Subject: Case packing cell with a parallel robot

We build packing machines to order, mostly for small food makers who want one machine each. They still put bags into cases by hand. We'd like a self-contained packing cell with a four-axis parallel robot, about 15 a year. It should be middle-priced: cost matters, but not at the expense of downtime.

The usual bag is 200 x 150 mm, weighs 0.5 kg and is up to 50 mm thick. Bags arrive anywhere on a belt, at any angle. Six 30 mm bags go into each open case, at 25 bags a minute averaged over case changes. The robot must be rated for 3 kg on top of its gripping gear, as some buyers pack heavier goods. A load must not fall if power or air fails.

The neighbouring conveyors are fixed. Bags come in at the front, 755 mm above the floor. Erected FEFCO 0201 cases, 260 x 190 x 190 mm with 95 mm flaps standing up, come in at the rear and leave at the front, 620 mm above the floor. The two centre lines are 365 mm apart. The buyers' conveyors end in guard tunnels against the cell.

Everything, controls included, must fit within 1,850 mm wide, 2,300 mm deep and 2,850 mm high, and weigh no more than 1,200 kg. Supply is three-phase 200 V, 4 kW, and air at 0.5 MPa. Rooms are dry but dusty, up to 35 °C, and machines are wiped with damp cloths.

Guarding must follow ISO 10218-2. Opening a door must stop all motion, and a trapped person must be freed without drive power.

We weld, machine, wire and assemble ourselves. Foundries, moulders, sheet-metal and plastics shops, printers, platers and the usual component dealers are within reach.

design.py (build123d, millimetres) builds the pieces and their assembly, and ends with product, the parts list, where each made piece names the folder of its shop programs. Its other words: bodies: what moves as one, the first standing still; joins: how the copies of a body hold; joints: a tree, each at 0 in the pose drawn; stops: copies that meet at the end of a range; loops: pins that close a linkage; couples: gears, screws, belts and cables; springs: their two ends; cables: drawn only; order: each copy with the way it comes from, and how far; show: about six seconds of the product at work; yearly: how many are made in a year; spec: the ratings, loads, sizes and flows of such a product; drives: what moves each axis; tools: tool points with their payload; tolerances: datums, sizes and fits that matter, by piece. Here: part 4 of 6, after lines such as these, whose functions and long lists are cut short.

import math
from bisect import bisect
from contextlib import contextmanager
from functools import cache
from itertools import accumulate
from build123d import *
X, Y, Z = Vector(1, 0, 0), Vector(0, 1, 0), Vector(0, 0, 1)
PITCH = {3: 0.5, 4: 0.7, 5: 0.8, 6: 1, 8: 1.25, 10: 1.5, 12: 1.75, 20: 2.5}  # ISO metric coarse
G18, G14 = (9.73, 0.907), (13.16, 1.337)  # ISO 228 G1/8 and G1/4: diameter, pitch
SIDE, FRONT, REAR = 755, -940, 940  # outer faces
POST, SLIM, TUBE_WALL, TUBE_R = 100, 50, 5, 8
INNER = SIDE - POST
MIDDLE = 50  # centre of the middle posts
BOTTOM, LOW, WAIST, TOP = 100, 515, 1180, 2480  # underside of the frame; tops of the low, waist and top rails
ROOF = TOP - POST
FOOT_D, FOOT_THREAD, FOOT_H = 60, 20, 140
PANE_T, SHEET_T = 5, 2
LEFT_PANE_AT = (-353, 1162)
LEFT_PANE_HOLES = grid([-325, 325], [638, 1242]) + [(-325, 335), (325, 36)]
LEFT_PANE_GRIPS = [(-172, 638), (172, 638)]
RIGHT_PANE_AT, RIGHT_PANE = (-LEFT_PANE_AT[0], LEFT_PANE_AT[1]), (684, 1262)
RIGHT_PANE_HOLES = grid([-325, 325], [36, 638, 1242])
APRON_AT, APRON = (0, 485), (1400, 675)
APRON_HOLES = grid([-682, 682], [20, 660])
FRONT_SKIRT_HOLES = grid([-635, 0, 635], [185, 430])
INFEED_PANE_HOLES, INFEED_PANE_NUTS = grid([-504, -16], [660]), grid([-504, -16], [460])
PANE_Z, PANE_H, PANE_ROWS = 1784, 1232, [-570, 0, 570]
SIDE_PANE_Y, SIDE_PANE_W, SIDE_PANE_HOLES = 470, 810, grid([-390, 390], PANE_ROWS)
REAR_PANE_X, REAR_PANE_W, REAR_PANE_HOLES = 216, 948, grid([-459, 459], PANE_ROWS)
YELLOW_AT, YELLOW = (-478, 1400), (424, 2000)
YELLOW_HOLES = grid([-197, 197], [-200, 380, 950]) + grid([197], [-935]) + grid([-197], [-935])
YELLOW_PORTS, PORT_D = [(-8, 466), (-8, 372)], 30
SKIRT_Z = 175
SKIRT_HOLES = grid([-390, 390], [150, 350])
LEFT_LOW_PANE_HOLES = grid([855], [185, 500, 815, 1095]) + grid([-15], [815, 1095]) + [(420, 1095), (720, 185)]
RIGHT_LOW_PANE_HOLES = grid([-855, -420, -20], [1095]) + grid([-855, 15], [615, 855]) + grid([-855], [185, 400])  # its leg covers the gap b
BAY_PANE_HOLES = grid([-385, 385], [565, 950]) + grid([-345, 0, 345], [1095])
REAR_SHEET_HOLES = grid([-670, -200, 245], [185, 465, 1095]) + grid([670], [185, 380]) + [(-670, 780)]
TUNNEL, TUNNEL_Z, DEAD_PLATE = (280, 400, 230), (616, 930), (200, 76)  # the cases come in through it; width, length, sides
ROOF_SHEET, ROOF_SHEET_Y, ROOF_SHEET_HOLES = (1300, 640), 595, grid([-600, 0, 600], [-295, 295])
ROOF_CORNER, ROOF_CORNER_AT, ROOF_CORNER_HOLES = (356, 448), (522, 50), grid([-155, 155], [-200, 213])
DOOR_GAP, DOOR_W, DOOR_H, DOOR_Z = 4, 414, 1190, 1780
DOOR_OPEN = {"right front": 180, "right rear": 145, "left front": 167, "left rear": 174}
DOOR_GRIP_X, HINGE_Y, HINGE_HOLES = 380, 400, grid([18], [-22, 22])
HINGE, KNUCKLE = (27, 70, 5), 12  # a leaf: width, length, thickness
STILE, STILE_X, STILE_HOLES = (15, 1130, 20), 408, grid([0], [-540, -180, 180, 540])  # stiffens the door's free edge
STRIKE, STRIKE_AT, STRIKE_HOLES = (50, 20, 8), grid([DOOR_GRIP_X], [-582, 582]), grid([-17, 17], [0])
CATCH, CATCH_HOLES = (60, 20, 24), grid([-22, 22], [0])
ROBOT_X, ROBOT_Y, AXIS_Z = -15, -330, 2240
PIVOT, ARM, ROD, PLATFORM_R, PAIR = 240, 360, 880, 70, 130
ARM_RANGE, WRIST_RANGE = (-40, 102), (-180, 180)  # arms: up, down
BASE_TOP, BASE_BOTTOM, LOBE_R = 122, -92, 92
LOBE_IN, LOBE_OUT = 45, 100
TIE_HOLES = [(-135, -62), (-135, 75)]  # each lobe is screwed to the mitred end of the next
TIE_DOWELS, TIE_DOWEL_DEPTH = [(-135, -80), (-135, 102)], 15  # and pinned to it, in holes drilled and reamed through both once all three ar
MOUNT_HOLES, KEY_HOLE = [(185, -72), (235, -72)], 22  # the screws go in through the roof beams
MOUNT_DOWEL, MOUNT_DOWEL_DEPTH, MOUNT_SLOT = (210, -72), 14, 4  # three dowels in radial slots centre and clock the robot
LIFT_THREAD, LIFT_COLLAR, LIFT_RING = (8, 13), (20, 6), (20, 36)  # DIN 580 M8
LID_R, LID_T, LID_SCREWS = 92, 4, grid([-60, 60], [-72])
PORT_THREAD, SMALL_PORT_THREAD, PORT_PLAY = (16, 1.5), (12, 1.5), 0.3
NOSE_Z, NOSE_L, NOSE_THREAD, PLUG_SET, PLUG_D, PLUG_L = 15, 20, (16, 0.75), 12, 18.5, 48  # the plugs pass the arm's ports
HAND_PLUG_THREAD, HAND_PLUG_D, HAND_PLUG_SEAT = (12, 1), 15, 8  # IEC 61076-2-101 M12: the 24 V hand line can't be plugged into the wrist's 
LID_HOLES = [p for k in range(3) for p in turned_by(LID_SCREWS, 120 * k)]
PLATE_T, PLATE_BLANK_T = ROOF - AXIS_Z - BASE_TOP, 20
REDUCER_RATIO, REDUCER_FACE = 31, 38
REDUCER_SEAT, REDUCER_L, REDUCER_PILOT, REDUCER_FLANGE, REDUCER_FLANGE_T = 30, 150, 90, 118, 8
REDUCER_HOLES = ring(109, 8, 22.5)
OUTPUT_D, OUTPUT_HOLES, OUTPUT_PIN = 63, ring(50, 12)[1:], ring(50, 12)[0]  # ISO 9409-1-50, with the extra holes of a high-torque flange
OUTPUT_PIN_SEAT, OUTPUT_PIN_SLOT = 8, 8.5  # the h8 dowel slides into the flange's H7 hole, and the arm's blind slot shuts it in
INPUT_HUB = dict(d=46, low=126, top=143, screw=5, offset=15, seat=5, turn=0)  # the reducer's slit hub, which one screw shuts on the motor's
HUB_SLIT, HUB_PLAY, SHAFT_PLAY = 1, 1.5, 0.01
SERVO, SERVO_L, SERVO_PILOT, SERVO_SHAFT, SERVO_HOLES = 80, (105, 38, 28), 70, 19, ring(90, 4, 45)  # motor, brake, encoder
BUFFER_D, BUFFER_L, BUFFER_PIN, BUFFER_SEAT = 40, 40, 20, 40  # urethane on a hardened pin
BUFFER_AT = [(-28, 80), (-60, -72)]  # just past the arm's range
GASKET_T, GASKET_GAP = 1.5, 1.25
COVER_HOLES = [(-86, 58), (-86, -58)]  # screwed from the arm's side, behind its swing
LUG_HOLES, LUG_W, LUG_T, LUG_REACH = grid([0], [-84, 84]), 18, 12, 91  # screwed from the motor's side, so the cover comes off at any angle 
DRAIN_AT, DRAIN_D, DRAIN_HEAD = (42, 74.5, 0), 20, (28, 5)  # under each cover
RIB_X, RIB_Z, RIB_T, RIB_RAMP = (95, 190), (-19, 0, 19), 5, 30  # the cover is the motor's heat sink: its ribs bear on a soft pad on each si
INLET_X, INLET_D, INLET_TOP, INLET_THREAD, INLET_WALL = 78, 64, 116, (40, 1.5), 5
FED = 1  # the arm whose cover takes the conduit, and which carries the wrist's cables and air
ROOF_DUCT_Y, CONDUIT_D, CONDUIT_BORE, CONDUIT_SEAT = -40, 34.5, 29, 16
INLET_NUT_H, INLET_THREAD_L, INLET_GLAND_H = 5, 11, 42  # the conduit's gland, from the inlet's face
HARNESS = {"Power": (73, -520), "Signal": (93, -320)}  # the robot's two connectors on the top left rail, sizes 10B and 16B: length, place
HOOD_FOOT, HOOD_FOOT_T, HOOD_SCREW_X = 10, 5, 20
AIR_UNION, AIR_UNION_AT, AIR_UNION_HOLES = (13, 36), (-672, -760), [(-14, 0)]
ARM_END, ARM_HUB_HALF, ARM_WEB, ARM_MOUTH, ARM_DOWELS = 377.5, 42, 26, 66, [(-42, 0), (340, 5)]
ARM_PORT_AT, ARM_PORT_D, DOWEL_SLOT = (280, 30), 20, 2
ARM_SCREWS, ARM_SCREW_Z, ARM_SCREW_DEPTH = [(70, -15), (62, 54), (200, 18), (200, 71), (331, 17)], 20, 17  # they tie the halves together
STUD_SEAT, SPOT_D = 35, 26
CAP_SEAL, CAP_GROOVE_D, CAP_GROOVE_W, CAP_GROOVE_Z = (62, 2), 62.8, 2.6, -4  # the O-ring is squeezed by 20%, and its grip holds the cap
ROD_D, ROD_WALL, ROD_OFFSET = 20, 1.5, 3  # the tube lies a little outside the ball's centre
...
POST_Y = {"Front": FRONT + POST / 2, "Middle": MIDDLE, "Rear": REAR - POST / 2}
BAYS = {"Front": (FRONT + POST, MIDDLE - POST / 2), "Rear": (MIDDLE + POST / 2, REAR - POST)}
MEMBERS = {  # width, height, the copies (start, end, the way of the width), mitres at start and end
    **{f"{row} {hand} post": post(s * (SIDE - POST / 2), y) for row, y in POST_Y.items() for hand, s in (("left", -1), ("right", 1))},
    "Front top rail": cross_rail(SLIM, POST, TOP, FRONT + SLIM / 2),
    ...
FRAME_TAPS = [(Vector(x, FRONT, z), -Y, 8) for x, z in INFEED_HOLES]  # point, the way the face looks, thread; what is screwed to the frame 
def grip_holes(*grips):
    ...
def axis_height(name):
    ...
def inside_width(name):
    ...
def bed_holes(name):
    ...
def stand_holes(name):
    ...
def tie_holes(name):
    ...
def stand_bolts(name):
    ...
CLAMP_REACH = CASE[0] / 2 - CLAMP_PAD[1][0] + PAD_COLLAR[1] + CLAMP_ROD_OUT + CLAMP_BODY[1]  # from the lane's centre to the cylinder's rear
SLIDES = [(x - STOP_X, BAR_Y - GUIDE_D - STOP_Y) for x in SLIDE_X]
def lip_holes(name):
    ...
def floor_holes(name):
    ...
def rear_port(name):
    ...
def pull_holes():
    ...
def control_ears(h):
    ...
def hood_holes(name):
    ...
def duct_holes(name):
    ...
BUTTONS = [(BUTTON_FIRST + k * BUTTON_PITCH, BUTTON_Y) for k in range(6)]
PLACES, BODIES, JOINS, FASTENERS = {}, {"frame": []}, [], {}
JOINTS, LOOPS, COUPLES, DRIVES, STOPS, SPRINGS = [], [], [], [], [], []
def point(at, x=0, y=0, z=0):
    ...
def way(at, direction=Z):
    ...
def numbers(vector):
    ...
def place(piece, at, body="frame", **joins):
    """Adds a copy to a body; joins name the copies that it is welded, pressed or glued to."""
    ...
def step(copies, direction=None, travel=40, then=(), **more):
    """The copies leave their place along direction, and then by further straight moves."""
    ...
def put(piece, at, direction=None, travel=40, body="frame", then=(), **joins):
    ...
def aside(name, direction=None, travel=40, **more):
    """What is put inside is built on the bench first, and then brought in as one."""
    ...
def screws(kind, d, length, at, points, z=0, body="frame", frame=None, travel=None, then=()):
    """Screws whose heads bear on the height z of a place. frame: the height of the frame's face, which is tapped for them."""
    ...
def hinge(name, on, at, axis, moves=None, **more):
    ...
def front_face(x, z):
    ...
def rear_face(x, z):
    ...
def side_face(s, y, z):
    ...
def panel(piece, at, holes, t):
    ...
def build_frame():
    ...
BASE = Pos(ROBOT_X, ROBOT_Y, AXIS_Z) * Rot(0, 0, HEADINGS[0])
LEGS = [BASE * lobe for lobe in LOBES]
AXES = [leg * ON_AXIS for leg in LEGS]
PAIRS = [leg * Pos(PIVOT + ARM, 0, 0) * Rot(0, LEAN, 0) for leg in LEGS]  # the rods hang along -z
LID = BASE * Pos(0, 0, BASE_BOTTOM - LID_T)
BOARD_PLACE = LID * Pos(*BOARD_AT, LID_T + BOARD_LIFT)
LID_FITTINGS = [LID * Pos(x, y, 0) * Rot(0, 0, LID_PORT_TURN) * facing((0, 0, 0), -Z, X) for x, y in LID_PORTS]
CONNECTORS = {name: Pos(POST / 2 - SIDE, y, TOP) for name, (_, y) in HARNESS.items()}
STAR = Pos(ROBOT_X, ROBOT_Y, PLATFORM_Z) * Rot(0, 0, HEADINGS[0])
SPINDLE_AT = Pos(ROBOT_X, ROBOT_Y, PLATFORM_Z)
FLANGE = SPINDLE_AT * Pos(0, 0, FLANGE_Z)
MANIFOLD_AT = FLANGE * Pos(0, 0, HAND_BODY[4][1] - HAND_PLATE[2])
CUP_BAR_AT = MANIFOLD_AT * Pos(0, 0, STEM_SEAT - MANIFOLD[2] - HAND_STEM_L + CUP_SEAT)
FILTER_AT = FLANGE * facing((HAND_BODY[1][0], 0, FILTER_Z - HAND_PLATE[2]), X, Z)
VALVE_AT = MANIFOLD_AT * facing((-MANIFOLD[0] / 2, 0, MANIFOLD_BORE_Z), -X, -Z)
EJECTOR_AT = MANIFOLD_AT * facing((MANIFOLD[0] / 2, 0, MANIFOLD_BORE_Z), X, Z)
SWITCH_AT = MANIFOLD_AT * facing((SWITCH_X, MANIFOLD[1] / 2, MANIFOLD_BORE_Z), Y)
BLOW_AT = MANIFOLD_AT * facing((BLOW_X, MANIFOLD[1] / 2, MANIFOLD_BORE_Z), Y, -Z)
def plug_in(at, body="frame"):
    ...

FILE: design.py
def build_arm(k):
    axis, arm, rotor = AXES[k], f"arm {k + 1}", f"rotor {k + 1}"
    out, gear, motor = way(axis), axis * Pos(0, 0, REDUCER_FACE), axis * Pos(0, 0, REDUCER_FACE + REDUCER_L)
    _, output, gear_in = step([place("Reducer housing", gear), place("Reducer output", gear, arm), place("Reducer input", gear, rotor)], out, 80)
    screws("Cap", 5, 20, gear, REDUCER_HOLES, REDUCER_SEAT + REDUCER_FLANGE_T)
    # The motor's keyed shaft slides into the reducer's hub, which is shut once the motor is screwed down.
    stator, shaft, *_ = step([place("Servo stator", motor), place("Servo rotor", motor, rotor), place("Servo brake", motor), place("Servo encoder", motor)], out, 50)
    screws("Cap", 5, 20, motor, SERVO_HOLES, 8)
    screws("Cap", INPUT_HUB["screw"], 20, gear * hub_screw(INPUT_HUB), [(0, 0)], body=rotor, travel=60)
    JOINS.append([gear_in, shaft, "clamp"])
    for s in (-1, 1):
        at = axis * facing((0, s * SERVO / 2, LOBE_OUT + GASKET_GAP + sum(RIB_X) / 2), Y * s, X)
        put("Heat pad", at, way(at), 10, glue=[stator])  # self-adhesive
    put("Cover gasket", axis * Pos(0, 0, LOBE_OUT), out, 280)
    cover = axis * COVER_ON_AXIS
    inlet = cover * facing((INLET_X, 0, -INLET_TOP), -Z)
    with aside(f"cover {k + 1}", out, 280):
        shell = put("Motor cover", cover)
        put("Conduit gland" if k == FED else "Inlet plug", inlet, way(inlet), 15)
        put("Inlet nut", inlet * Pos(0, 0, -INLET_WALL - INLET_NUT_H), -way(inlet), 110, then=[-out * 120])
        put("Drain plug", cover * facing(DRAIN_AT, Y), -Z, 12, press=[shell])
    screws("Cap", 5, 25, axis, LUG_HOLES, LOBE_OUT + GASKET_GAP + LUG_T)
    inner = axis * facing((0, 0, LOBE_IN), -Z, X)
    screws("Cap", 5, 55, inner, [(x, -y) for x, y in COVER_HOLES], -12, travel=70, then=[-Z * 200])
    for x, y in BUFFER_AT:
        pin = put("Buffer pin", inner * Pos(x, -y, -BUFFER_SEAT), -out, 45, press=[f"Base lobe-{k + 1}"])
        put("Arm buffer", inner * Pos(x, -y, 0), -out, 45, press=[pin])
    put("Dowel 6x16", gear * Pos(*OUTPUT_PIN, -OUTPUT_PIN_SEAT), -out, 12, arm)  # greased and slid in: the reducer's bearings take no press
    with aside(arm, -out, 20):
        half = put("Inner arm half", axis, body=arm)
        step([place("Dowel 5x12", axis * Pos(x, y, -6), arm, press=[half]) for x, y in ARM_DOWELS], -out, 10)
        link = put("Outer arm half", axis, -out, 10, arm, glue=[half])  # structural epoxy
        screws("Cap", 5, 35, axis, ARM_SCREWS, ARM_SCREW_Z, arm, travel=60)
    screws("Cap", 6, 25, axis * facing((0, 0, ARM_WEB), -Z, X), [(x, -y) for x, y in OUTPUT_HOLES], body=arm, travel=100, then=[-Z * 200])
    mouth = axis * facing((0, 0, -ARM_HUB_HALF), -Z)
    with aside(f"cap {k + 1}", -out, 12):
        cap = put("Hub cap", mouth, body=arm)
        put("Cap seal", mouth * Pos(0, 0, CAP_GROOVE_Z), out, 8, arm, press=[cap, link])
    for at, host in (((0, 0, -ARM_HUB_HALF - 4), cap), ((*ARM_PORT_AT, -STUD_SEAT), link)):
        put("Cable bush" if k == FED else "Arm plug", axis * facing(at, -Z), -out, 10, arm, press=[host])
    for s in (-1, 1):
        put("Ball stud", axis * facing((ARM, 0, s * PAIR / 2), Z * s), out * s, 20, arm)  # with thread lock
    hinge(arm, "frame", axis.position, -out, range=list(ARM_RANGE))  # the robot's own; in this cell the controller trims it to clear the frame
    hinge(rotor, "frame", motor.position, -out)
    COUPLES.append({"follows": rotor, "drive": arm, "ratio": REDUCER_RATIO, "between": [gear_in, output], "unit": True})
    DRIVES.append({"joint": arm, "by": [stator, shaft], "rated": 92, "peak": 275, "speed": 580, "brake": True})


def build_base():
    with aside("robot", -Z, 300, then=[Y * 40, -Z * 1120, -Y * 1300]):
        for k, axis in enumerate(AXES):
            put("Base lobe", axis, Z if k else None, 220)
        for axis in AXES:  # with the lobes' tops on a surface plate; then the dowels' holes are drilled and reamed
            screws("Cap", 10, 65, axis, TIE_HOLES, LOBE_OUT - 11)
        for k, axis in enumerate(AXES):
            lobe = f"Base lobe-{k + 1}"
            step([place("Dowel 10x70", axis * Pos(x, y, LOBE_IN - TIE_DOWEL_DEPTH), press=[lobe]) for x, y in TIE_DOWELS], way(axis), 75)
            put("Dowel 10x24", LEGS[k] * Pos(*MOUNT_DOWEL, BASE_TOP - MOUNT_DOWEL_DEPTH), Z, 20, press=[lobe])
            put("Eye bolt", axis * LIFT_SEAT, way(axis * LIFT_SEAT), 15)
        for k in range(3):
            build_arm(k)
        with aside("lid", -Z, 60):
            put("Base lid", LID)
            step([place("Board standoff", LID * Pos(x, y, LID_T)) for x, y in BOARD_POSTS], Z, 10)
            put("Brake board", BOARD_PLACE, Z)
            screws("Cap", 3, 8, BOARD_PLACE, BOARD_HOLES, BOARD_T)
            for at, (fitting, nut) in zip(LID_FITTINGS, (("Angled socket", "Socket nut"), ("Air elbow", "Gland nut"), ("Hand socket", "Gland nut"))):
                put(fitting, at, -Z, 10)
                put(nut, at * Pos(0, 0, -LID_T - 4), Z, 15)
            plug_in(LID_FITTINGS[0])
            put("Hand plug", LID_FITTINGS[2] * facing((NOSE_L, 0, NOSE_Z), X), way(LID_FITTINGS[2], X), 12)
        screws("Cap", 5, 12, LID * facing((0, 0, 0), -Z, X), [(x, -y) for x, y in LID_HOLES])
    for leg in LEGS:
        screws("Cap", 12, 40, leg, MOUNT_HOLES, BASE_TOP + PLATE_T, travel=POST + 45)
        FRAME_TAPS.extend((point(leg, x, y, z - AXIS_Z), out, KEY_HOLE) for x, y in MOUNT_HOLES for z, out in ((ROOF, -Z), (TOP, Z)))


def build_wrist():
    top, low = STAR * Pos(0, 0, STAR_T / 2), STAR * facing((0, 0, BEARING_LOW), -Z, X)
    motor = top * Pos(0, 0, WRIST_GEAR_L)
    with aside("wrist", -Z, 60):
        housing = put("Wrist housing", STAR, body="platform")
        with aside("spindle", -Z, 50):
            spindle = put("Wrist spindle", SPINDLE_AT, body="wrist")
            put("Dowel 5x12", FLANGE * Pos(*FLANGE_PIN, -6), -Z, 10, "wrist", press=[spindle])  # into the bare spindle, with the anvil behind its flange
            put("Bearing retainer", STAR * Pos(0, 0, BEARING_LOW - RETAINER[2]), Z, 60, "platform")
            for z in (BEARING_LOW, BEARING_TOP - BEARING_7004[2]):  # back to back
                if z > BEARING_LOW:
                    put("Inner spacer", STAR * Pos(0, 0, z - BEARING_GAP), Z, 40, "wrist")
                    put("Outer spacer", STAR * Pos(0, 0, z - BEARING_GAP), Z, 40, "platform")
                step([place("Spindle bearing inner ring", STAR * Pos(0, 0, z), "wrist", press=[spindle]), place("Spindle bearing outer ring", STAR * Pos(0, 0, z), "platform", press=[housing])], Z, 50)
            put("Spindle locknut", STAR * Pos(0, 0, BEARING_TOP), Z, 25, "wrist")
            put("Shaft collar", STAR * Pos(0, 0, KEY_WAY_Z), Z, 15, "wrist", clamp=[spindle])
            screws("Cap", 4, 12, STAR * facing((*SHAFT_COLLAR_SCREW, KEY_WAY_Z), -X), [(0, 0)], body="wrist")  # tightened once the reducer is in
        screws("Cap", 3, 10, low, RETAINER_HOLES, RETAINER[2], "platform")
        put("Platform", STAR, Z, 20, "platform")
        _, output, gear_in = step([place("Wrist reducer housing", top, "platform"), place("Wrist reducer output", SPINDLE_AT * Pos(0, 0, STAR_T / 2), "wrist"),
                                   place("Wrist reducer input", top, "wrist rotor")], Z, 45)
        screws("Cap", 4, 35, top, WRIST_HOLES, 5, "platform")
        screws("Set", 6, 10, STAR * PLATFORM_KEY_WAY, [(0, 0)], body="platform")
        stator, shaft, _ = step([place("Wrist servo stator", motor, "platform"), place("Wrist servo rotor", motor, "wrist rotor"), place("Wrist servo encoder", motor, "platform")], Z, 35)
        screws("Cap", 4, 12, motor, WRIST_SERVO_HOLES, 5, "platform")
        screws("Cap", WRIST_INPUT_HUB["screw"], 10, top * hub_screw(WRIST_INPUT_HUB), [(0, 0)], body="wrist rotor", travel=35)
        JOINS.append([gear_in, shaft, "clamp"])
        with aside("can", Z, 140):
            can = put("Wrist can", top, body="platform")
            step([place("Can sleeve", top * Pos(x, y, 0), "platform", press=[can]) for x, y in CAN_HOLES], -Z, 10)  # knurled and set with heat
            port = top * CAN_PORT
            step([place("Can insert", port * Pos(x, y, 0), "platform", press=[can]) for x, y in CAN_SOCKET_HOLES], way(port), 10)
            put("Flanged socket", port, way(port), 10, "platform")
            screws("Cap", 3, 8, port, CAN_SOCKET_HOLES, CAN_SOCKET_T, "platform")
            plug_in(port, "platform")
        screws("Cap", 4, 12, top, CAN_HOLES, CAN_EAR_T, "platform")
        for lobe in LOBES:
            for s in (-1, 1):
                at = STAR * lobe * facing((PLATFORM_R, s * PAIR / 2, 0), Y * s)
                put("Ball stud", at, way(at), 20, "platform")  # with thread lock
    hinge("wrist", "platform", STAR.position, Z, range=list(WRIST_RANGE))
    hinge("wrist rotor", "platform", motor.position, Z)
    COUPLES.append({"follows": "wrist rotor", "drive": "wrist", "ratio": WRIST_RATIO, "between": [gear_in, output], "unit": True})
    DRIVES.append({"joint": "wrist", "by": [stator, shaft], "rated": 4.3, "peak": 12.8, "speed": 1200})


def rod_place(k, s):
    """The tube's axis at its upper eye; +y points away from the other rod."""
    return PAIRS[k] * Rot(0, 0, 90 - 90 * s) * Pos(0, PAIR / 2 + ROD_OFFSET, 0)


def build_rods():
    for k, pair in enumerate(PAIRS):
        for n, s in enumerate((1, -1), 2 * k + 1):
            rod, at = f"rod {n}", rod_place(k, s)
            ends, out = [at * Rot(0, 180, 0), at * Pos(0, 0, -ROD)], way(at, Y)
            with aside(rod, out, 40, then={2: [-Z * 200, Y * 60, -X * 330, -Y * 760], 4: [-Z * 200, Y * 1400]}.get(n, ())):
                tube = put("Rod tube", at * Pos(0, 0, STEM_L - ROD), body=rod)
                for end in ends:
                    socket = put("Rod socket", end, -way(end), 35, rod, glue=[tube])  # epoxy, in a length jig
                    put("Socket liner", end * facing((0, -ROD_OFFSET, 0), Y), -out, 15, rod, press=[socket])
                    put("Spring anchor", end * facing((0, -ROD_D / 2, ANCHOR_Z), -Y), -out, 12, rod)
                if k == FED and s == 1:
                    step([place("Cable clip", at * Pos(0, 0, -z) * Rot(0, 0, 90), rod, clamp=[tube]) for z in CLIP_Z], out, 25)
            upper, lower = (numbers(point(end, y=-ROD_OFFSET)) for end in ends)
            JOINTS.append({"name": f"elbow {n}", "type": "ball", "on": f"arm {k + 1}", "moves": rod, "at": upper, "axis": numbers(-way(at))})  # free to 45 degrees sideways, and kept on by the springs
            if n == 1:
                JOINTS.append({"name": "platform", "type": "ball", "on": rod, "moves": "platform", "at": lower, "axis": [0, 0, 1]})
            else:
                LOOPS.append({"between": [rod, "platform"], "type": "ball", "at": lower})
        for z in (-ANCHOR_Z, ANCHOR_Z - ROD):
            copy = put("Rod spring", pair * facing((0, SPRING_L / 2, z), -Y), way(pair, X), 25)
            SPRINGS.append({"copy": copy, "from": [f"rod {2 * k + 1}", numbers(point(pair, 0, SPRING_L / 2, z))], "to": [f"rod {2 * k + 2}", numbers(point(pair, 0, -SPRING_L / 2, z))]})


def build_hand():
    under = FLANGE * facing((0, 0, -HAND_PLATE[2]), -Z, X)
    put("Hand plate", FLANGE * Pos(0, 0, -HAND_PLATE[2]), -Z, 20, "wrist")
    screws("Cap", 5, 20, under, FLANGE_HOLES, body="wrist")
    with aside("hand", -Z, 30):
        manifold = put("Vacuum manifold", MANIFOLD_AT, body="wrist")
        crank = put("Hand body", FLANGE * Pos(0, 0, -HAND_PLATE[2]) * Rot(90, 0, 0), Z, 20, "wrist")
        screws("Cap", 5, 16, MANIFOLD_AT, HAND_FOOT_HOLES, 8, "wrist", travel=100)
        step([place("Dowel 5x12", under * Pos(x, y, -6), "wrist", press=[crank]) for x, y in HAND_DOWELS], Z, 10)
        tube = put("Suction tube", CUP_BAR_AT * Pos(SUCTION_X, 0, -CUP_SEAT - SUCTION_SEAT), -Z, 25, "wrist", glue=[manifold])  # bonded airtight
        stem = put("Hand stem", CUP_BAR_AT * Pos(0, 0, -CUP_SEAT), -Z, HAND_STEM_L + 10, "wrist", glue=[manifold])
        bar = put("Cup bar", CUP_BAR_AT, -Z, 30, "wrist", glue=[stem, tube])
        for z, seat in zip(STEM_PIN_Z, (bar, manifold)):
            put("Stem pin", CUP_BAR_AT * facing((0, -STEM_PIN[1] / 2, z - CUP_SEAT), -Y, X), -Y, 50, "wrist", press=[seat, stem])
        for mouth, _ in CUP_PASSAGES:  # with sealant
            screws("Set", 10, 10, CUP_BAR_AT * mouth, [(0, 0)], body="wrist")
        put("Hand valve", VALVE_AT, -X, 12, "wrist")  # G threads with sealant
        put("Vacuum switch", SWITCH_AT, Y, 10, "wrist")
        put("Blow-off valve", BLOW_AT, Y, 10, "wrist")
    screws("Cap", 6, 25, under, HAND_PLATE_HOLES, HAND_GRIP, "wrist", travel=80)
    with aside("ejector", X, 50):
        put("Vacuum ejector", EJECTOR_AT, body="wrist")
        put("Ejector seal", EJECTOR_AT * Pos(0, 0, EJECTOR_SEAL_Z), -X, 6, "wrist")
    put("Hand filter", FILTER_AT, X, 10, "wrist")
    for x, y in CUPS:
        step([place(piece, CUP_BAR_AT * Pos(x, y, -CUP_BAR[2]), "wrist") for piece in ("Cup fitting", "Suction cup")], -Z, 15)


def cheek_face(name, s, y, z=0):
    """On the outside of a conveyor's side plate, z above the rollers' axes."""
    return facing((CONVEYORS[name]["x"] + s * (inside_width(name) / 2 + CHEEK_T), y, axis_height(name) + z), X * s, Y * s)


TIES = {pair: Pos(CONVEYORS["Case"]["x"], y, axis_height("Case") + TIE_Z) for pair, (y, *_) in CLAMP_PAIRS.items()}


def build_conveyor(name):
    c, half, z = CONVEYORS[name], inside_width(name) / 2, axis_height(name)
    drive, idler = f"{name.lower()} belt drive", f"{name.lower()} belt idler"
    front, rear = facing((c["x"], c["front"], z), X, Y), facing((c["x"], c["rear"], z), X * c["side"], Y * c["side"])
    for web, toward in c["stands"]:
        at = Pos(c["x"], web, LOW) * Rot(0, 0, 90 - 90 * toward)
        put(f"{name} stand", at, Z)
        screws("Cap", 5, 12, at, stand_bolts(name), STAND_T, frame=0)
    web = facing((c["x"], c["stands"][0][0], LOW), -Y, X)
    if name == "Product":
        step([place("Stand rib", web * Pos(x, 0, 0)) for x, _ in STAND_TAPS[name][::2]], -Y, 10)
        screws("Button", 5, 12, web, STAND_TAPS[name], STAND_RIB[2])
    else:
        put("Nose bar", web, -Y, 10)
        screws("Button", 5, 10, web, STAND_TAPS[name], NOSE_BAR[2])
    with aside(f"{name.lower()} conveyor", Z, 60):
        put(f"{name} cheek", front * Pos(0, 0, -half - CHEEK_T))
        with aside(f"{name.lower()} bed", X):
            bed = put(f"{name} bed", Pos(c["x"], c["front"], z + ROLLER_D / 2))
            for s in (-1, 1):
                step([place("Clinch nut", facing((c["x"] + s * (half - BED_T), c["front"] + y, z + BED_HOLE_Z), -X * s), press=[bed]) for y in bed_holes(name)], -X * s, 10)
        with aside(idler, X):
            roller = put(f"{name} idler", front, body=idler)
            axle = put(f"{name} axle", front, X, 2 * half)
            for s in (-1, 1):
                at = front * facing((0, 0, s * (half - 2 - BEARING_6002[2])), Z * s)
                step([place("Idler bearing inner ring", at, press=[axle]), place("Idler bearing outer ring", at, idler, press=[roller])], X * s, 15)
        driven = put(f"{name} drive roller", rear, X, 80, drive)
        belt = put(f"{name} belt", front, X, 2 * half + 80)
        if tie_holes(name):
            step([place("Lane tie", at) for at in TIES.values()], -Z)
        put(f"{name} cheek", front * Pos(0, 0, half), X, 80)
        for s in (-1, 1):
            at = cheek_face(name, s, c["front"])
            put("Axle washer", at, X * s, 10)
            screws("Cap", 6, 16, at, [(0, 0)], WASHER_T)
            with aside(f"{name.lower()} tensioner {(s + 3) // 2}", X * s, 20):
                put("Tension block", at * Pos(s * TENSION_X, 0, 0))
                jack = at * facing((s * (TENSION_X + TENSION[0] / 2), 0, TENSION[2] / 2), X * s, Y)
                put("Tension nut", jack, Y, 10)
                screws("Hexagon", 5, 50, jack, [(0, 0)], TAKE_UP + 5)
            screws("Cap", 4, 14, at * Pos(s * TENSION_X, 0, 0), TENSION_HOLES, TENSION[2])
            screws("Button", 4, 10, at, [(s * y, BED_HOLE_Z) for y in bed_holes(name)])
            if tie_holes(name):
                screws("Button", 5, 12, at, [(s * y, z) for y, z in tie_holes(name)])
            at = cheek_face(name, s, c["rear"])
            step([place("Flange bearing housing", at), place("Flange bearing ring", at, drive)], X * s, 70)
            screws("Cap", 5, 10, at, BLOCK_HOLES, 6)
            screws("Set", 4, 5, at * facing((0, JOURNAL_D / 2 + 5, COLLAR_Z), Y), [(0, 0)], body=drive)
        for y in c["sensors"]:
            at = cheek_face(name, -1, y, SENSOR_Z)
            put("Photo sensor", at, -X)
            screws("Cap", 3, 16, at, SENSOR_HOLES, 12)
        if name == "Product":
            put("End stop", Pos(c["x"], END_STOP_Y, z), Z, 60)
            for s in (-1, 1):
                screws("Button", 5, 8, cheek_face(name, s, END_STOP_Y), [(s * y, up) for y, up in END_STOP_HOLES], END_STOP_T)
    for s in (-1, 1):
        screws("Button", 5, 10, cheek_face(name, s, c["front"]), [(s * y, z) for y, z in stand_holes(name)], travel=25)
    at = cheek_face(name, c["side"], c["rear"])
    motor = step([place("Gear motor case", at), place("Gear motor hub", at, drive)], way(at), 45)
    screws("Cap", 5, 35, at, GEARHEAD_HOLES, 30, travel=130)
    hinge(drive, "frame", rear.position, X)
    hinge(idler, "frame", front.position, X)
    COUPLES.append({"follows": idler, "drive": drive, "between": [roller, driven], "belt": belt})
    DRIVES.append({"joint": drive, "by": motor, "rated": 2.7, "peak": 4, "speed": 1200})


def slide(name, at, axis, travel, by, newtons, speed):
    JOINTS.append({"name": name, "type": "slide", "on": "frame", "moves": name, "at": numbers(at), "axis": numbers(axis), "range": travel})
    DRIVES.append({"joint": name, "by": by, "rated": newtons, "peak": newtons, "speed": speed})


def clamp_place(pair, s):
    y, turn, _ = CLAMP_PAIRS[pair]
    return facing((CONVEYORS["Case"]["x"] + s * CLAMP_REACH, y, CLAMP_Z), -X * s, -Y * s) * Rot(0, 0, turn)


def build_rails():
    for s in (-1, 1):
        posts = [cheek_face("Case", s, y) for y in RAIL_POST_Y]
        with aside(f"side rail {(s + 3) // 2}", Z, 130):
            rail = put("Side rail", facing((posts[0].position.X - s * RAIL_D / 2, 0, RAIL_Z), Z * s, X * s))
            step([place("Rail post", at, weld=[rail]) for at in posts], X * s, 10)
        for at in posts:
            screws("Button", 5, 10, at, RAIL_POST_HOLES, RAIL_POST_T)


def build_clamps(pair):
    under, out = TIES[pair] * Pos(0, 0, -TIE[1] / 2), CLAMP_PAIRS[pair][2]
    put("Clamp yoke", under, -Z, 200)
    screws("Cap", 6, 16, under * facing((0, 0, 0), -Z, X), YOKE_HOLES, YOKE_T)
    for name, s in ((f"left {pair}", -1), (f"right {pair}", 1)):
        at = clamp_place(pair, s)
        face = at * facing((0, 0, CLAMP_BODY[1] + CLAMP_ROD_OUT + out + PAD_COLLAR[1] - CLAMP_PAD[1][0]), -X, Z)
        with aside(name, Z, 100):
            cylinder = step([place("Clamp cylinder body", at), place("Clamp cylinder rod", at * Pos(0, 0, out), name)])
            back = face * facing((CLAMP_PAD[1][0], 0, 0), X)
            put("Pad sleeve", back, -X * s, 10, name)
            put("Clamp pad", face, -X * s, 90, name)
            put("Pad washer", back * Pos(0, 0, PAD_SLEEVE[2]), -X * s, 15, name)
            screws("Cap", 8, 20, back, [(0, 0)], PAD_SLEEVE[2] + WASHER_T, name)
            if name == "left clamp":
                put("Stop finger", face * Pos(0, 0, CLAMP_PAD_W / 2), -Y, 10, name)
                screws("Button", 5, 25, face, FINGER_HOLES, CLAMP_PAD_W / 2 + FINGER[2], name)
        screws("Button", 6, 16, at * facing((0, 0, 0), -Z, X), CLAMP_HOLES, YOKE_T)
        slide(name, point(at, z=CLAMP_BODY[1]), way(at), [-CLAMP_TRAVEL - out, -out], cylinder, 402, 200)  # bore 32 at 0.5 MPa


STOP_AT = Pos(STOP_X, STOP_Y, STOP_FACE_Z)
VALVES_AT = facing((VALVE_BOX_X, BAR_Y - VALVE_BOX_T, BAR_Z), -Y, X)
DUMP_VALVE_AT = facing((VALVE_BOX_X, BAR_Y + BAR[2], BAR_Z), Y, -X)

def build_cross_bar():
    def back(x):
        return facing((x, BAR_Y + BAR[2], BAR_Z), Y, X)

    put("Cross bar", facing((0, BAR_Y + BAR[2], BAR_Z), -Y, X), Y)
    screws("Cap", 5, 25, back(0), BAR_HOLES, frame=-BAR[2])
    put("Valve box", Pos(VALVE_BOX_X, BAR_Y - VALVE_BOX[1] / 2, VALVE_BOX_TOP), -Y, 10, then=[-Z * 202, Y * 1200])
    put("Valve block", VALVES_AT, -Z, 250)
    screws("Cap", 6, 35, back(VALVE_BOX_X), VALVE_HOLES)
    put("Dump valve", DUMP_VALVE_AT, Y)
    screws("Cap", 5, 55, DUMP_VALVE_AT, DUMP_VALVE_HOLES, DUMP_VALVE[2])
    plate_at = STOP_AT * Pos(0, 0, -30 - STOP_PLATE_T)
    with aside("case stop", -Y, 60, then=[Z * 350, Y * 1100]):
        put("Stop bracket", STOP_AT)
        cylinder = step([place("Stop cylinder body", STOP_AT), place("Stop cylinder rod", STOP_AT, "case stop")], Z, 70)
        screws("Cap", 6, 20, STOP_AT * facing((0, 0, 0), -Z, X), STOP_HOLES, STOP_BRACKET_T)
        put("Stop plate", plate_at, -Z, 30, "case stop")
        put("Stop nut", plate_at * Pos(0, 0, -6), -Z, 25, "case stop")  # with thread lock
        for x, y in SLIDES:
            put("Slide bush", plate_at * Pos(x, y, STOP_PLATE_T), Z, 10, "case stop")
            screws("Cap", 4, 12, plate_at * Pos(x, y, STOP_PLATE_T), SLIDE_HOLES, SLIDE_FLANGE[1], "case stop", travel=80)
    screws("Cap", 5, 25, back(STOP_X), STOP_BRACKET_HOLES)
    slide("case stop", STOP_AT.position, -Z, [0, STOP_STROKE], cylinder, 628, 300)  # bore 40 at 0.5 MPa
    rods = [("Slide rod", facing((x, BAR_Y, BAR_Z), -Y, X), 0, Z, SLIDE_L + 10, ()) for x in SLIDE_X]
    rods += [("Flap guide", back(x), s * GUIDE_TOE, -Z, 190, [Y * 1500]) for x, s in zip(GUIDE_X, (1, -1))]
    for rod, at, toe, out, travel, then in rods:
        holder = put("Guide block", at, way(at), 10)
        screws("Cap", 6, 50, at, GUIDE_BLOCK_HOLES[:1], GUIDE_BLOCK[2])
        put(rod, Pos(point(at, z=GUIDE_D) + Z * BAR[1] / 2) * Rot(0, 0, toe), out, travel, then=then, clamp=[holder])
        screws("Cap", 6, 50, at, GUIDE_BLOCK_HOLES[1:], GUIDE_BLOCK[2])
    at = Pos(FLAP_SENSOR_X, BAR_Y + BAR[2] / 2, BAR_Z + BAR[1] / 2)
    put("Flap sensor", at, Z)
    screws("Cap", 4, 20, at, FLAP_SENSOR_HOLES, 12)


CAMERA_AT = facing((CONVEYORS["Product"]["x"], FRONT + SLIM, CAMERA_Z), Y, -X)


def fit_camera():
    put("Camera", CAMERA_AT, Y, 20)
    screws("Button", 4, 10, CAMERA_AT, CAMERA_HOLES, 3, frame=0)


def cabinet_place(name):
    c = CABINETS[name]
    return side_face(c["side"], BAYS["Front"][1] - SHEET_T - c["length"] / 2, BOTTOM + POST) * Pos(0, 0, -SHEET_T - c["depth"])


def control_place(name, n=0):
    return cabinet_place(CONTROLS[name][0]) * Pos(*CONTROLS[name][4][n], PLATE_SET + MOUNTING_T)


MAINS = cabinet_place("Supply") * facing((MAINS_AT[0], 0, MAINS_AT[1]), -Y)
FAN = cabinet_place("Drive") * Pos(*FAN_AT, CABINETS["Drive"]["depth"] + SHEET_T)


def build_cabinet(name):
    c, at = CABINETS[name], cabinet_place(name)
    s, out = c["side"], way(at)
    front, rear = (facing(at.position + Y * e * (c["length"] + SHEET_T) / 2, -Y * s, out) * Pos(0, 0, -SHEET_T / 2) for e in (-1, 1))
    with aside(f"{name.lower()} cabinet", out, c["depth"]):
        shell = put(f"{name} cabinet shell", at)
        step([place("Clinch nut", at * facing((x, y, c["depth"] - SHEET_T), -Z), press=[shell]) for x, y in lip_holes(name)], -out, 10)
        walls = [put(f"{name} cabinet front", front, -Y, weld=[shell]), put(f"{name} cabinet rear", rear, Y, weld=[shell])]
        inner = put(f"{name} mounting plate", at * Pos(0, 0, PLATE_SET), out, c["depth"], weld=walls)
        put("Earth stud", at * Pos(*c["earth"], PLATE_SET + MOUNTING_T), out, c["depth"], weld=[inner])
    for wall, copy, ports, size, outside in ((front, walls[0], c["ports"], c["port"], -Y), (rear, walls[1], [rear_port(name)], PORT_D, Y)):
        step([place("Small grommet" if size == PORT_D else "Large grommet", wall * Pos(x, y, SHEET_T), snap=[copy]) for x, y in ports], outside, 10)
    screws("Button", 5, 12, at * facing((0, 0, 0), Y, X), [(x, -z) for x, z in floor_holes(name)], SHEET_T, frame=0, travel=45)
    screws("Button", 5, 12, facing((at.position.X, BAYS["Front"][1], BOTTOM + POST), -Y, X), [(s * x, z) for x, z in c["rear"]], SHEET_T, frame=0)
    for unit, (home, _, h, _, spots) in CONTROLS.items():
        for n in range(len(spots) * (home == name)):
            put(unit, control_place(unit, n), out, c["depth"])
            screws("Button", 4, 8, control_place(unit, n), control_ears(h), 3)
    face = at * Pos(0, 0, c["depth"])
    if name == "Supply":
        put("Mains gland", MAINS, -Z, 15)
        put("Mains nut", MAINS * Pos(0, 0, -SHEET_T - 6), Z, 15)
        with aside("supply cover", out):
            put("Supply cabinet cover", face)
            step([place("Cover pull", face * Pos(x, y, SHEET_T)) for x, y in PULLS], out)
            screws("Button", 4, 8, face * facing((0, 0, 0), -Z, X), [(x, -y) for x, y in pull_holes()])
    else:
        with aside("drive cover", out, 80):
            cover = put("Drive cabinet cover", face)
            put("Cabinet fan", FAN, out, FAN_DEPTH + 10, snap=[cover])
    screws("Button", 4, 8, face, lip_holes(name), SHEET_T)


DUCT_RUNS = [("Floor", facing((0, POST_Y["Front"], BOTTOM + POST), Z, Y)), ("Post", facing((-INNER, FRONT + 82, 1330), X, Y)), ("Short", facing((ROBOT_X, ROBOT_Y + ROOF_DUCT_Y, TOP), Z, Y)),
             ("Short", facing((-INNER, MIDDLE, 900), X, Y)), ("Short", facing((INNER, MIDDLE, 900), -X, Y))]


def build_ducts():
    for name, at in DUCT_RUNS:
        duct = put(f"{name} duct", at, way(at), 30)
        screws("Button", 5, 12, at, duct_holes(name), DUCT_WALL, frame=0, travel=100)
        put(f"{name} duct lid", at, way(at), 10, snap=[duct])
    step([place("Conduit", Pos(BASE.position), press=["Conduit gland-1"])], in_place="threaded")  # pushed in, and held by the gland's collet
    for name, at in CONNECTORS.items():
        step([place(f"{name} socket", at), place(f"{name} plug", at)], Z, 20)
        screws("Cap", 5, 12, at, hood_holes(name), HOOD_FOOT_T, frame=0)
    put("Air union", Pos(*AIR_UNION_AT, TOP), Z, 20)
    screws("Button", 4, 10, Pos(*AIR_UNION_AT, TOP), AIR_UNION_HOLES, 4, frame=0)


DESK_FACE = front_face(*DESK_AT) * Pos(0, 0, DESK_BACK_T + DESK[2])
RELEASE_FACE = side_face(-1, *RELEASE_AT)
AIR_SET = facing((-INNER, *AIR_SET_AT), X, Y)


def build_fittings():
    back = front_face(*DESK_AT)
    with aside("operator back", -Y):
        put("Operator back", back)
        step([place("Operator spacer", back * Pos(x, y, DESK_BACK_T)) for x, y in DESK_POSTS], -Y)
        screws("Button", 4, 10, back * facing((0, 0, 0), -Z, X), DESK_POSTS)
    screws("Button", 5, 12, back, DESK_MOUNTS, DESK_BACK_T, frame=0)
    with aside("operator box", -Y, 70):
        box = put("Operator box", DESK_FACE)
        at = DESK_FACE * Pos(*PANEL_AT, 0)
        step([place("Touch panel", at, snap=[box]), place("Touch screen bed", at, glue=["Touch panel-1"]), place("Touch screen", at, glue=["Touch screen bed-1"])], -Y, 50)  # adhesive foam
        step([place("Tube grommet", DESK_FACE * facing((x, DESK[1] / 2, -DESK[2] / 2), Y), snap=[box]) for x in DESK_TUBES], Z, 10)
        step([place(f"{colour} button", DESK_FACE * Pos(x, y, 0)) for colour, (x, y) in zip(("Green", "Green", "Yellow", "Green", "Green", "Black"), BUTTONS)], -Y, 50)
        step([place("Button nut", DESK_FACE * Pos(x, y, -SHEET_T - 5)) for x, y in BUTTONS], Y, 45)
        stop = DESK_FACE * Pos(STOP_BUTTON_X, BUTTON_Y, 0)
        step([place("Stop button body", stop), place("Stop button head", stop)], -Y, 55)
        put("Stop button nut", stop * Pos(0, 0, -SHEET_T - 6), Y, 50)
    screws("Button", 4, 10, DESK_FACE, DESK_POSTS)
    for pieces, at, holes, d, length, z in (
            (("Stop station base", "Stop station lid", "Stop station head"), side_face(1, *STATION_AT), STATION_HOLES, 4, 16, 10),
            (("Interlock switch",), side_face(1, *INTERLOCK_AT), INTERLOCK_HOLES, 4, 16, 10),
            (("Isolator box", "Isolator handle"), rear_face(*ISOLATOR_AT), ISOLATOR_HOLES, 4, 16, 10),
            (("Hand regulator", "Regulator gauge"), front_face(*REGULATOR_AT), REGULATOR_HOLES, 4, 12, 3),
            (("Air set", "Air set knob"), AIR_SET, AIR_SET_HOLES, 5, 10, 3)):
        step([place(piece, at) for piece in pieces], way(at), 20)
        screws("Cap", d, length, at, holes, z, frame=0)
    put("Release station", RELEASE_FACE, -X, 20)
    screws("Cap", 4, 16, RELEASE_FACE, RELEASE_HOLES, 10, frame=0, travel=RELEASE[2] + 20)
    at = side_face(1, *INTERLOCK_AT)
    put("Interlock plug", at, X, 25, "interlock plug")
    JOINTS.append({"name": "interlock plug", "type": "slide", "on": "frame", "moves": "interlock plug", "at": numbers(point(at, z=INTERLOCK[2])), "axis": numbers(X), "range": [0, 500], "loose": True})  # carried away before a door is opened


def set_case():
    """It only stands on the belt, which carries it out once the clamps have opened."""
    at = Pos(CONVEYORS["Case"]["x"], CASE_Y, CONVEYORS["Case"]["top"])
    put("Case", at, Y, REAR + CASE[1] - CASE_Y, "case")
    JOINTS.append({"name": "case", "type": "slide", "on": "frame", "moves": "case", "at": numbers(at.position), "axis": numbers(-Y), "range": [0, CASE_Y + CASE[1] - FRONT], "loose": True,
                   "after": {"left clamp": -CLAMP_TRAVEL, "right clamp": -CLAMP_TRAVEL}})


def fit_handle(face, x, y, body="frame"):
    """face: the pane's outer side."""
    put("Bow handle", face * Pos(x, y, 0), way(face), 20, body)
    screws("Button", 6, 12, face * facing((x, y, 0), -Z, X), grip_holes((0, 0)), PANE_T, body)


def build_guards():
    """The apron's cut-out stays open for the line's infeed and outfeed conveyors, whose own tunnels close it."""
    at = front_face(*APRON_AT)
    with aside("apron", -Y):
        apron = put("Front apron", at)
        step([place("Clinch nut", at * facing((x, y, 0), -Z), press=[apron]) for x, y in INFEED_PANE_NUTS], Y, 10)
    screws("Button", 5, 12, at, APRON_HOLES, SHEET_T, frame=0)
    panel("Front skirt", front_face(0, 0), FRONT_SKIRT_HOLES, SHEET_T)
    put("Infeed pane", at * Pos(0, 0, SHEET_T), -Y)
    screws("Button", 5, 16, at, INFEED_PANE_HOLES, SHEET_T + PANE_T, frame=0)
    screws("Button", 4, 12, at, INFEED_PANE_NUTS, SHEET_T + PANE_T)
    at = front_face(*LEFT_PANE_AT)
    with aside("left pane", -Y, 80):
        put("Left pane", at)
        for x, y in LEFT_PANE_GRIPS:
            fit_handle(at * Pos(0, 0, PANE_T), x, y)
    screws("Button", 5, 12, at, LEFT_PANE_HOLES, PANE_T, frame=0)
    panel("Right pane", front_face(*RIGHT_PANE_AT), RIGHT_PANE_HOLES, PANE_T)
    at = rear_face(*YELLOW_AT)
    panel("Yellow panel", at, YELLOW_HOLES, SHEET_T)
    step([place("Small grommet", at * Pos(x, y, SHEET_T), snap=["Yellow panel-1"]) for x, y in YELLOW_PORTS], Y, 10)
    panel("Rear pane", rear_face(REAR_PANE_X, PANE_Z), REAR_PANE_HOLES, PANE_T)
    panel("Roof sheet", Pos(0, ROOF_SHEET_Y, TOP), ROOF_SHEET_HOLES, SHEET_T)
    panel("Roof corner sheet", Pos(*ROOF_CORNER_AT, TOP), ROOF_CORNER_HOLES, SHEET_T)
    with aside("rear sheet", Y, TUNNEL[1] + 20):
        sheet = put("Rear sheet", rear_face(0, 0))
        put("Case tunnel", Pos(CONVEYORS["Case"]["x"], REAR - TUNNEL[1] / 2, TUNNEL_Z[1]), -Y, weld=[sheet])
        put("Dead plate", Pos(CONVEYORS["Case"]["x"], REAR + SHEET_T - DEAD_PLATE[1] / 2, TUNNEL_Z[0]), Z, weld=[sheet])
    screws("Button", 5, 12, rear_face(0, 0), REAR_SHEET_HOLES, SHEET_T, frame=0)
    panel("Left low pane", side_face(-1, 0, 0), LEFT_LOW_PANE_HOLES, PANE_T)
    panel("Right low pane", side_face(1, 0, 0), RIGHT_LOW_PANE_HOLES, PANE_T)
    for hand, s in (("right", 1), ("left", -1)):
        panel("Side pane", side_face(s, SIDE_PANE_Y, PANE_Z), SIDE_PANE_HOLES, PANE_T)
        panel("Side skirt", side_face(s, SIDE_PANE_Y, SKIRT_Z), SKIRT_HOLES, SHEET_T)
        panel("Bay pane", side_face(s, SIDE_PANE_Y, 0), BAY_PANE_HOLES, PANE_T)
        for end, y, along in zip(("front", "rear"), BAYS["Front"], (Y, -Y)):
            door, swing, at = f"{hand} {end} door", DOOR_OPEN[f"{hand} {end}"], facing((s * SIDE, y, DOOR_Z), X * s, along)
            hinges = [at * Pos(0, e * HINGE_Y, 0) for e in (-1, 1)]
            for z, out in ((ROOF, -Z), (WAIST, Z)):
                seat = facing((s * (SIDE - PANE_T - STRIKE[2] - CATCH[1] / 2), point(at, DOOR_GRIP_X).Y, z), out, Y)
                catch = put("Door catch", seat, out)
                screws("Cap", 4, 12, seat, CATCH_HOLES, 7, frame=0, travel=40)
            with aside(door, X * s, 40):
                pane = put("Door", at * Pos(0, 0, -PANE_T), body=door)
                fit_handle(at, DOOR_GRIP_X, 0, door)
                put("Door stile", at * Pos(STILE_X, 0, -PANE_T - STILE[2]), -X * s, 10, door)
                screws("Button", 5, 16, at * Pos(STILE_X, 0, 0), STILE_HOLES, body=door)
                for a, b in STRIKE_AT[::-round(way(at, Y).Z)]:
                    strike = put("Door strike", at * Pos(a, b, -PANE_T - STRIKE[2]), -X * s, 10, door)
                    screws("Button", 4, 12, at * Pos(a, b, 0), STRIKE_HOLES, body=door)  # their sockets are sealed against tampering
                for leaf in hinges:
                    step([place("Hinge fixed leaf", leaf), place("Hinge moving leaf", leaf, door)], X * s, 20)
                    screws("Countersunk", 5, 16, leaf, HINGE_HOLES, HINGE[2], door)
                    step([place("Hinge nut", leaf * Pos(a, b, -PANE_T - 4.7), door) for a, b in HINGE_HOLES], -X * s, 10)
            for leaf in hinges:
                screws("Countersunk", 5, 12, leaf, [(-a, b) for a, b in HINGE_HOLES], HINGE[2], frame=0)
            hinge(door, "frame", point(at, z=KNUCKLE / 2), -way(at, Y), range=[0, swing], holds_by=[catch, strike])
            STOPS.append({"joint": door, "at": 0, "between": [strike, catch]})


build_frame()
build_base()
build_wrist()
build_rods()
build_hand()
build_conveyor("Case")
build_rails()
build_clamps("clamp")
build_conveyor("Product")
build_cross_bar()
build_clamps("hold")
fit_camera()
build_ducts()
build_cabinet("Drive")
build_cabinet("Supply")
build_fittings()
set_case()
build_guards()


# ================================================================ materials and bought parts
CREAM, WHITE, BRONZE = "#b7b592 paint", "#e3e5dc paint", "#6b644e paint"
STEEL, SHEET, ALU, STAINLESS = "mild steel S235", "steel DC01", "aluminium 6061-T6", "stainless steel 304"
MADE = [
    (STEEL, CREAM, [*MEMBERS, "Post cap", "Foot plate", "Gusset", "Post pad", "Robot plate", *[f"{name} mounting plate" for name in CABINETS]]),
    (SHEET, CREAM, ["Front apron", "Front skirt", "Side skirt", "Roof sheet", "Roof corner sheet", "Rear sheet", "Case tunnel", "Dead plate", "Operator box", "Operator back",
                    *[f"{name} {piece}" for name in CABINETS for piece in ("cabinet shell", "cabinet front", "cabinet rear", "cabinet cover")]]),
    (SHEET, "#cfae32 paint", ["Yellow panel"]),
    ("aluminium 5052-H32", WHITE, ["Valve box"]),
    (STEEL, "#6f9a7c paint", ["Product stand", "Stand rib"]),
    (STEEL, "#33352c paint", ["Case stand", "Clamp yoke"]),
    ("PC", "clear", ["Left pane", "Right pane", "Side pane", "Rear pane", "Infeed pane", "Left low pane", "Right low pane", "Bay pane", "Door"]),
    (ALU, BRONZE, ["Base lobe", "Inner arm half", "Outer arm half"]),
    ("aluminium A356", WHITE, ["Motor cover"]),
    ("aluminium 5052-H32", "anodised aluminium", ["Base lid", "Product cheek", "Case cheek", "Nose bar"]),
    (ALU, "anodised aluminium", ["Hub cap", "Rod socket", "Rod tube", "Platform", "Wrist housing", "Bearing retainer", "Hand plate", "Hand body", "Hand stem", "Cup bar", "Guide block", "Tension block", "Lane tie", "Door stile"]),
    (ALU, "aluminium", ["Product idler", "Case idler", "Suction tube"]),
    (ALU, "#1c1c1c anodised aluminium", ["Vacuum manifold"]),
    (ALU, "#4a4d42 anodised aluminium", ["Cross bar"]),
    ("stainless steel 303", "stainless steel", ["Inner spacer", "Outer spacer", "Product drive roller", "Case drive roller", "Product axle", "Case axle"]),
    ("stainless steel 420", "stainless steel", ["Ball stud", "Wrist spindle"]),
    (STAINLESS, "stainless steel", ["Rod spring", "Product bed", "Case bed", "End stop", "Stop bracket", "Stop plate", "Flap guide", "Side rail", "Rail post"]),
    ("hardened shaft steel", "chrome", ["Slide rod"]),
    ("acetal (POM)", "white plastic", ["Socket liner"]),
    ("acetal (POM)", "#24308c plastic", ["Clamp pad", "Stop finger"]),
    ("PA12", "#c5d0c6 paint", ["Wrist can"]),
    ("rubber NBR", "black rubber", ["Cover gasket"]),
    ("FR4", "green", ["Brake board"]),
]


def thread(male, d, start, end, pitch=None):
    return {"male": male, "d": d, "pitch": pitch or PITCH[d], "from": numbers(start), "to": numbers(end)}


def taps(d, points, z0, z1):
    return [thread(False, d, (x, y, z0), (x, y, z1)) for x, y in points]


def stud(d, z0, z1, pitch=None):
    return [thread(True, d, (0, 0, z0), (0, 0, z1), pitch)]


def hub_tap(hub):
    far = math.sqrt(hub["d"] ** 2 / 4 - hub["offset"] ** 2)
    return [thread(False, hub["screw"], *(point(hub_screw(hub), z=-hub["seat"] - z) for z in (HUB_SLIT / 2, far)))]


def bought(name, material, finish, grams, threads=None, **more):
    return {"bought": name, "material": material, "finish": finish, "grams": grams, **({"threads": threads} if threads else {}), **more}


ARM_GEAR = "planetary reducer 90 mm, high-torque flange output, 31 to 1, 150 N m rated, 315 N m peak, with taper roller output bearings and lip seal"
ARM_MOTOR = "AC servo motor 200 V 1 kW, 3.18 N m, 3000 rpm, 80 mm flange, with 24 V brake 3.8 N m and absolute encoder"
WRIST_GEAR = "planetary reducer 44 mm, 15 to 1, 14 N m"
WRIST_MOTOR = "AC servo motor 200 V 100 W, 0.32 N m, 3000 rpm, 40 mm flange, with absolute encoder"
SPINDLE_BEARING = "angular contact ball bearing 7004-B-2RS, 20 x 42 x 12, for pairing with light preload, C 13.4 kN, C0 7.5 kN"
BELT_MOTOR = "brushless gear motor 200 V 60 W, 15 to 1, 200 rpm, 2.7 N m, hollow shaft, with encoder"
CLAMP_CYLINDER, STOP_CYLINDER = "compact air cylinder ISO 21287, bore 32, stroke 25", "air cylinder ISO 15552, bore 40, stroke 160"
CUP, DOOR_HINGE, BLOCK = "bellows suction cup 60 mm, silicone, G1/4 male with mesh filter, 95 N", "die-cast door hinge 70 x 54", "oval flange bearing unit, shaft 15, bolts 53 apart"
HMI, STOP_BUTTON, STOP_STATION = "touch panel 7.5 inch, 24 V 15 W", "emergency stop button 22 mm, 40 mm head, 2 NC", "emergency stop station, 2 NC"
REGULATOR, AIR_UNITS = "air regulator with pressure gauge, 0.05 to 0.7 MPa", "air set G3/8: lockable dump valve, filter regulator and mist separator"
MAIN_SWITCH = "enclosed main switch, 3 poles, 200 V 25 A, padlockable, with two cord glands"
INTERLOCK_UNIT = "interlock plug unit, 2 NC, 24 V: the plug is pulled before entering"
HARNESS_UNITS = {"Power": "industrial connector size 10B, 18 poles and earth, 500 V 16 A, with surface housing, hood and lever",
                 "Signal": "screened industrial connector size 16B, 40 poles, 250 V 10 A, with surface housing, hood and lever"}
BLACK, GREY = "black plastic", "#62655f plastic"
NOSE = [thread(True, NOSE_THREAD[0], (PLUG_SET - 2, 0, NOSE_Z), (NOSE_L, 0, NOSE_Z), NOSE_THREAD[1])]
BOUGHT = {
    "Levelling foot": bought("machine foot M20, base 60, 2000 kg", "steel", "zinc steel", 640, stud(FOOT_THREAD, 36, FOOT_H)),
    "Foot nut": {"bought": "ISO4032 M20"},
    "Hinge nut": {"bought": "ISO4032 M5"},
    "Tension nut": {"bought": "ISO4032 M5"},
    "Clinch nut": {"bought": "CLINCH M4", "material": "hardened stainless steel", "finish": "stainless steel"},  # the hardened kind, which also sets in stainless sheet
    "Axle washer": {"bought": "ISO7089 M6"},
    "Stop nut": {"bought": "ISO4035 M12x1.25"},
    "Dowel 6x16": {"bought": "ISO2338 6x16"},
    "Dowel 5x12": {"bought": "ISO2338 5x12"},
    "Dowel 10x24": {"bought": "ISO2338 10x24"},
    "Dowel 10x70": {"bought": "ISO2338 10x70"},
    "Reducer housing": bought(ARM_GEAR, "steel", "blackened steel", 2500, taps(5, SERVO_HOLES, REDUCER_L, REDUCER_L - 14)),
    "Reducer output": bought(ARM_GEAR, "steel", "steel", 1600, taps(6, OUTPUT_HOLES, 0, 16)),
    "Reducer input": bought(ARM_GEAR, "steel", "steel", 250, hub_tap(INPUT_HUB)),
    "Servo stator": bought(ARM_MOTOR, "aluminium", "black paint", 1900),
    "Servo rotor": bought(ARM_MOTOR, "steel", "steel", 900),
    "Servo brake": bought(ARM_MOTOR, "steel", "blackened steel", 700),
    "Servo encoder": bought(ARM_MOTOR, "PA6", BLACK, 120),
    "Wrist reducer housing": bought(WRIST_GEAR, "aluminium", "aluminium", 170, taps(4, WRIST_SERVO_HOLES, WRIST_GEAR_L, WRIST_GEAR_L - 9)),
    "Wrist reducer output": bought(WRIST_GEAR, "steel", "steel", 140),
    "Wrist reducer input": bought(WRIST_GEAR, "steel", "steel", 20, hub_tap(WRIST_INPUT_HUB)),
    "Wrist servo stator": bought(WRIST_MOTOR, "aluminium", "black paint", 300),
    "Wrist servo rotor": bought(WRIST_MOTOR, "steel", "steel", 120),
    "Wrist servo encoder": bought(WRIST_MOTOR, "PA6", BLACK, 40),
    **{f"Spindle bearing {part} ring": bought(SPINDLE_BEARING, "bearing steel 100Cr6", "steel", grams) for part, grams in (("inner", 24), ("outer", 42))},
    **{f"Idler bearing {part} ring": {"bought": "BEARING 6002"} for part in ("inner", "outer")},
    "Spindle locknut": bought("bearing locknut KM4, M20 x 1", "steel", "steel", 19, [thread(False, SPINDLE_THREAD[0], (0, 0, 0), (0, 0, 6), SPINDLE_THREAD[1])]),
    "Shaft collar": bought("slit clamping collar 14 x 30 x 11, for an M4 screw", "steel", "blackened steel", 42, [thread(False, 4, (0.75, SHAFT_COLLAR_SCREW[1], 0), (10, SHAFT_COLLAR_SCREW[1], 0))]),
    "Can sleeve": bought("knurled compression limiter for M4, 6 x 5", "brass", "brass", 0.6),
    "Can insert": {"bought": "INSERT M3x6"},
    "Stem pin": bought("slotted spring pin ISO 8752 5 x 45, heavy duty, 17.54 kN", "spring steel", "oiled spring steel", 4.1),
    "Buffer pin": bought("hardened dowel pin ISO 8734 20 x 80", "bearing steel 100Cr6", "steel", 197),
    "Arm buffer": bought("urethane buffer sleeve 40 x 19.5 x 40, 95 Shore A", "TPU", "#6b644e rubber", 46),
    "Heat pad": bought("thermal gap pad 92 x 46 x 5, 6 W/m K, one side self-adhesive, the other with a slip film", "silicone rubber", "#8a8f96 rubber", 60),
    "Cap seal": {"bought": "ORING 62x2", "material": "rubber NBR"},
    "Eye bolt": bought("eye bolt DIN580 M8, 140 kg, stainless A2", "stainless steel", "stainless steel", 55, stud(LIFT_THREAD[0], 0, -LIFT_THREAD[1])),
    "Drain plug": bought("push-in drain plug 20 mm, head 28", "rubber EPDM", "#4a1a14 rubber", 6),
    "Arm plug": bought("push-in plug 20 mm", "rubber EPDM", "#62655f rubber", 2),
    "Cable bush": bought("push-in cable bush 20 mm", "rubber EPDM", "black rubber", 1),
    "Spring anchor": bought("tension spring anchor M6, eye 4", "stainless steel", "stainless steel", 8, stud(ANCHOR_THREAD[0], 0, -ANCHOR_THREAD[1])),
    "Cable clip": bought("tube clip 20 mm with cable loop", "PA6", "white plastic", 1.5, flexible=True),
    "Board standoff": bought("hexagon standoff M3 x 15, male and female", "brass", "brass", 3, stud(3, 0, -LID_T) + taps(3, [(0, 0)], BOARD_LIFT, BOARD_LIFT - 7.5)),
    "Operator spacer": bought("hexagon spacer M4 x 56", "brass", "nickel", 18, taps(4, [(0, 0)], 0, 10) + taps(4, [(0, 0)], DESK[2] - SHEET_T, DESK[2] - SHEET_T - 10)),
    "Angled socket": bought("angled panel socket M16, keyed, 12 poles, 250 V 3 A", "zinc", "nickel", 30, stud(PORT_THREAD[0], 0, -8, PORT_THREAD[1]) + NOSE),
    "Flanged socket": bought("angled socket M16 on a square flange with seal, keyed, 12 poles, 250 V 3 A", "zinc", "nickel", 36, NOSE),
    "Hand socket": bought("angled panel socket M12, A-coded, 5 poles, 60 V 4 A", "zinc", "nickel", 22, stud(SMALL_PORT_THREAD[0], 0, -8, SMALL_PORT_THREAD[1])
                          + [thread(False, HAND_PLUG_THREAD[0], (NOSE_L, 0, NOSE_Z), (NOSE_L - HAND_PLUG_SEAT - 1, 0, NOSE_Z), HAND_PLUG_THREAD[1])]),
    "Hand plug": bought("moulded cable plug M12, A-coded, 5 poles, 60 V 4 A", "PA6", BLACK, 14, stud(HAND_PLUG_THREAD[0], 0, -HAND_PLUG_SEAT, HAND_PLUG_THREAD[1])),
    "Cable plug": bought("cable plug M16, keyed, 12 poles, 250 V 3 A, with cord grip", "PA6", BLACK, 18, [thread(False, NOSE_THREAD[0], (0, 0, 0), (0, 0, NOSE_L - PLUG_SET), NOSE_THREAD[1])]),
    "Socket nut": bought("locknut M16 x 1.5", "brass", "nickel", 4, [thread(False, PORT_THREAD[0], (0, 0, 0), (0, 0, 4), PORT_THREAD[1])]),
    "Air elbow": bought("push-in bulkhead elbow M12 x 1.5 for 6 mm tube", "PA6", BLACK, 12, stud(SMALL_PORT_THREAD[0], 0, -8, SMALL_PORT_THREAD[1])),
    "Gland nut": bought("nylon locknut M12 x 1.5", "PA6", BLACK, 1, [thread(False, 12, (0, 0, 0), (0, 0, 4), 1.5)]),
    "Inlet nut": bought("locknut M40 x 1.5", "brass", "nickel", 21, [thread(False, INLET_THREAD[0], (0, 0, 0), (0, 0, INLET_NUT_H), INLET_THREAD[1])]),
    "Mains nut": bought("nylon locknut M32 x 1.5", "PA6", BLACK, 5, [thread(False, MAINS_THREAD[0], (0, 0, 0), (0, 0, 6), MAINS_THREAD[1])]),
    "Mains gland": bought("nylon gland M32 x 1.5 with strain relief, for 11 to 21 mm", "PA6", BLACK, 30, stud(MAINS_THREAD[0], 0, -11, MAINS_THREAD[1])),
    "Conduit gland": bought("conduit gland M40 x 1.5 for NW29, with seal and collet", "PA6", BLACK, 45, stud(INLET_THREAD[0], 0, -INLET_THREAD_L, INLET_THREAD[1])),
    **{f"{name} {half}": bought(unit, "aluminium", "#8b8f8c paint", round(HARNESS[name][0] * weight)) for name, unit in HARNESS_UNITS.items() for half, weight in (("socket", 4.5), ("plug", 3.3))},
    "Air union": bought("push-in union for 6 mm tube, with a fixing lug", "PA6", BLACK, 6),
    "Conduit": bought("flexible polyurethane robot conduit NW29", "TPU", BLACK, 130, flexible=True),
    "Inlet plug": bought("blanking plug M40 x 1.5", "PA6", "white plastic", 18, stud(INLET_THREAD[0], 0, -INLET_THREAD_L, INLET_THREAD[1])),
    "Cup fitting": bought(CUP, "brass", "nickel", 23, stud(G14[0], 0, 9.5, G14[1])),
    "Suction cup": bought(CUP, "silicone rubber", "#3d6fb4 rubber", 14),
    "Vacuum ejector": bought("vacuum ejector cartridge G1/4 with non-return valve and silencer, 85 l/min, -90 kPa at 0.5 MPa", "PA6", "#6a1c12 plastic", 35, stud(G14[0], 0, -11, G14[1])),
    "Hand valve": bought("2/2 solenoid valve G1/8, normally open, 24 V 1 W", "PA6", BLACK, 110, stud(G18[0], 0, -8, G18[1])),
    "Blow-off valve": bought("2/2 solenoid valve M5, normally shut, 24 V 1 W", "PA6", BLACK, 25, stud(5, 0, -5)),
    "Ejector seal": {"bought": "ORING 6x1.5", "material": "rubber NBR"},
    "Vacuum switch": bought("vacuum switch M5 with sealing ring, 0 to -100 kPa, 24 V", "PA6", BLACK, 12, stud(5, 0, -5)),
    "Hand filter": bought("in-line air filter for 6 mm tube, stud M6", "aluminium", "aluminium", 55, stud(6, 0, -6)),
    "Product belt": bought("endless PU conveyor belt 250 wide, 1.5 thick", "TPU", "#527587 plastic", 950, flexible=True),
    "Case belt": bought("endless PU conveyor belt 210 wide, 1.5 thick", "TPU", "#b3ad8e plastic", 1200, flexible=True),
    "Flange bearing housing": bought(BLOCK, "zinc", "zinc", 70),
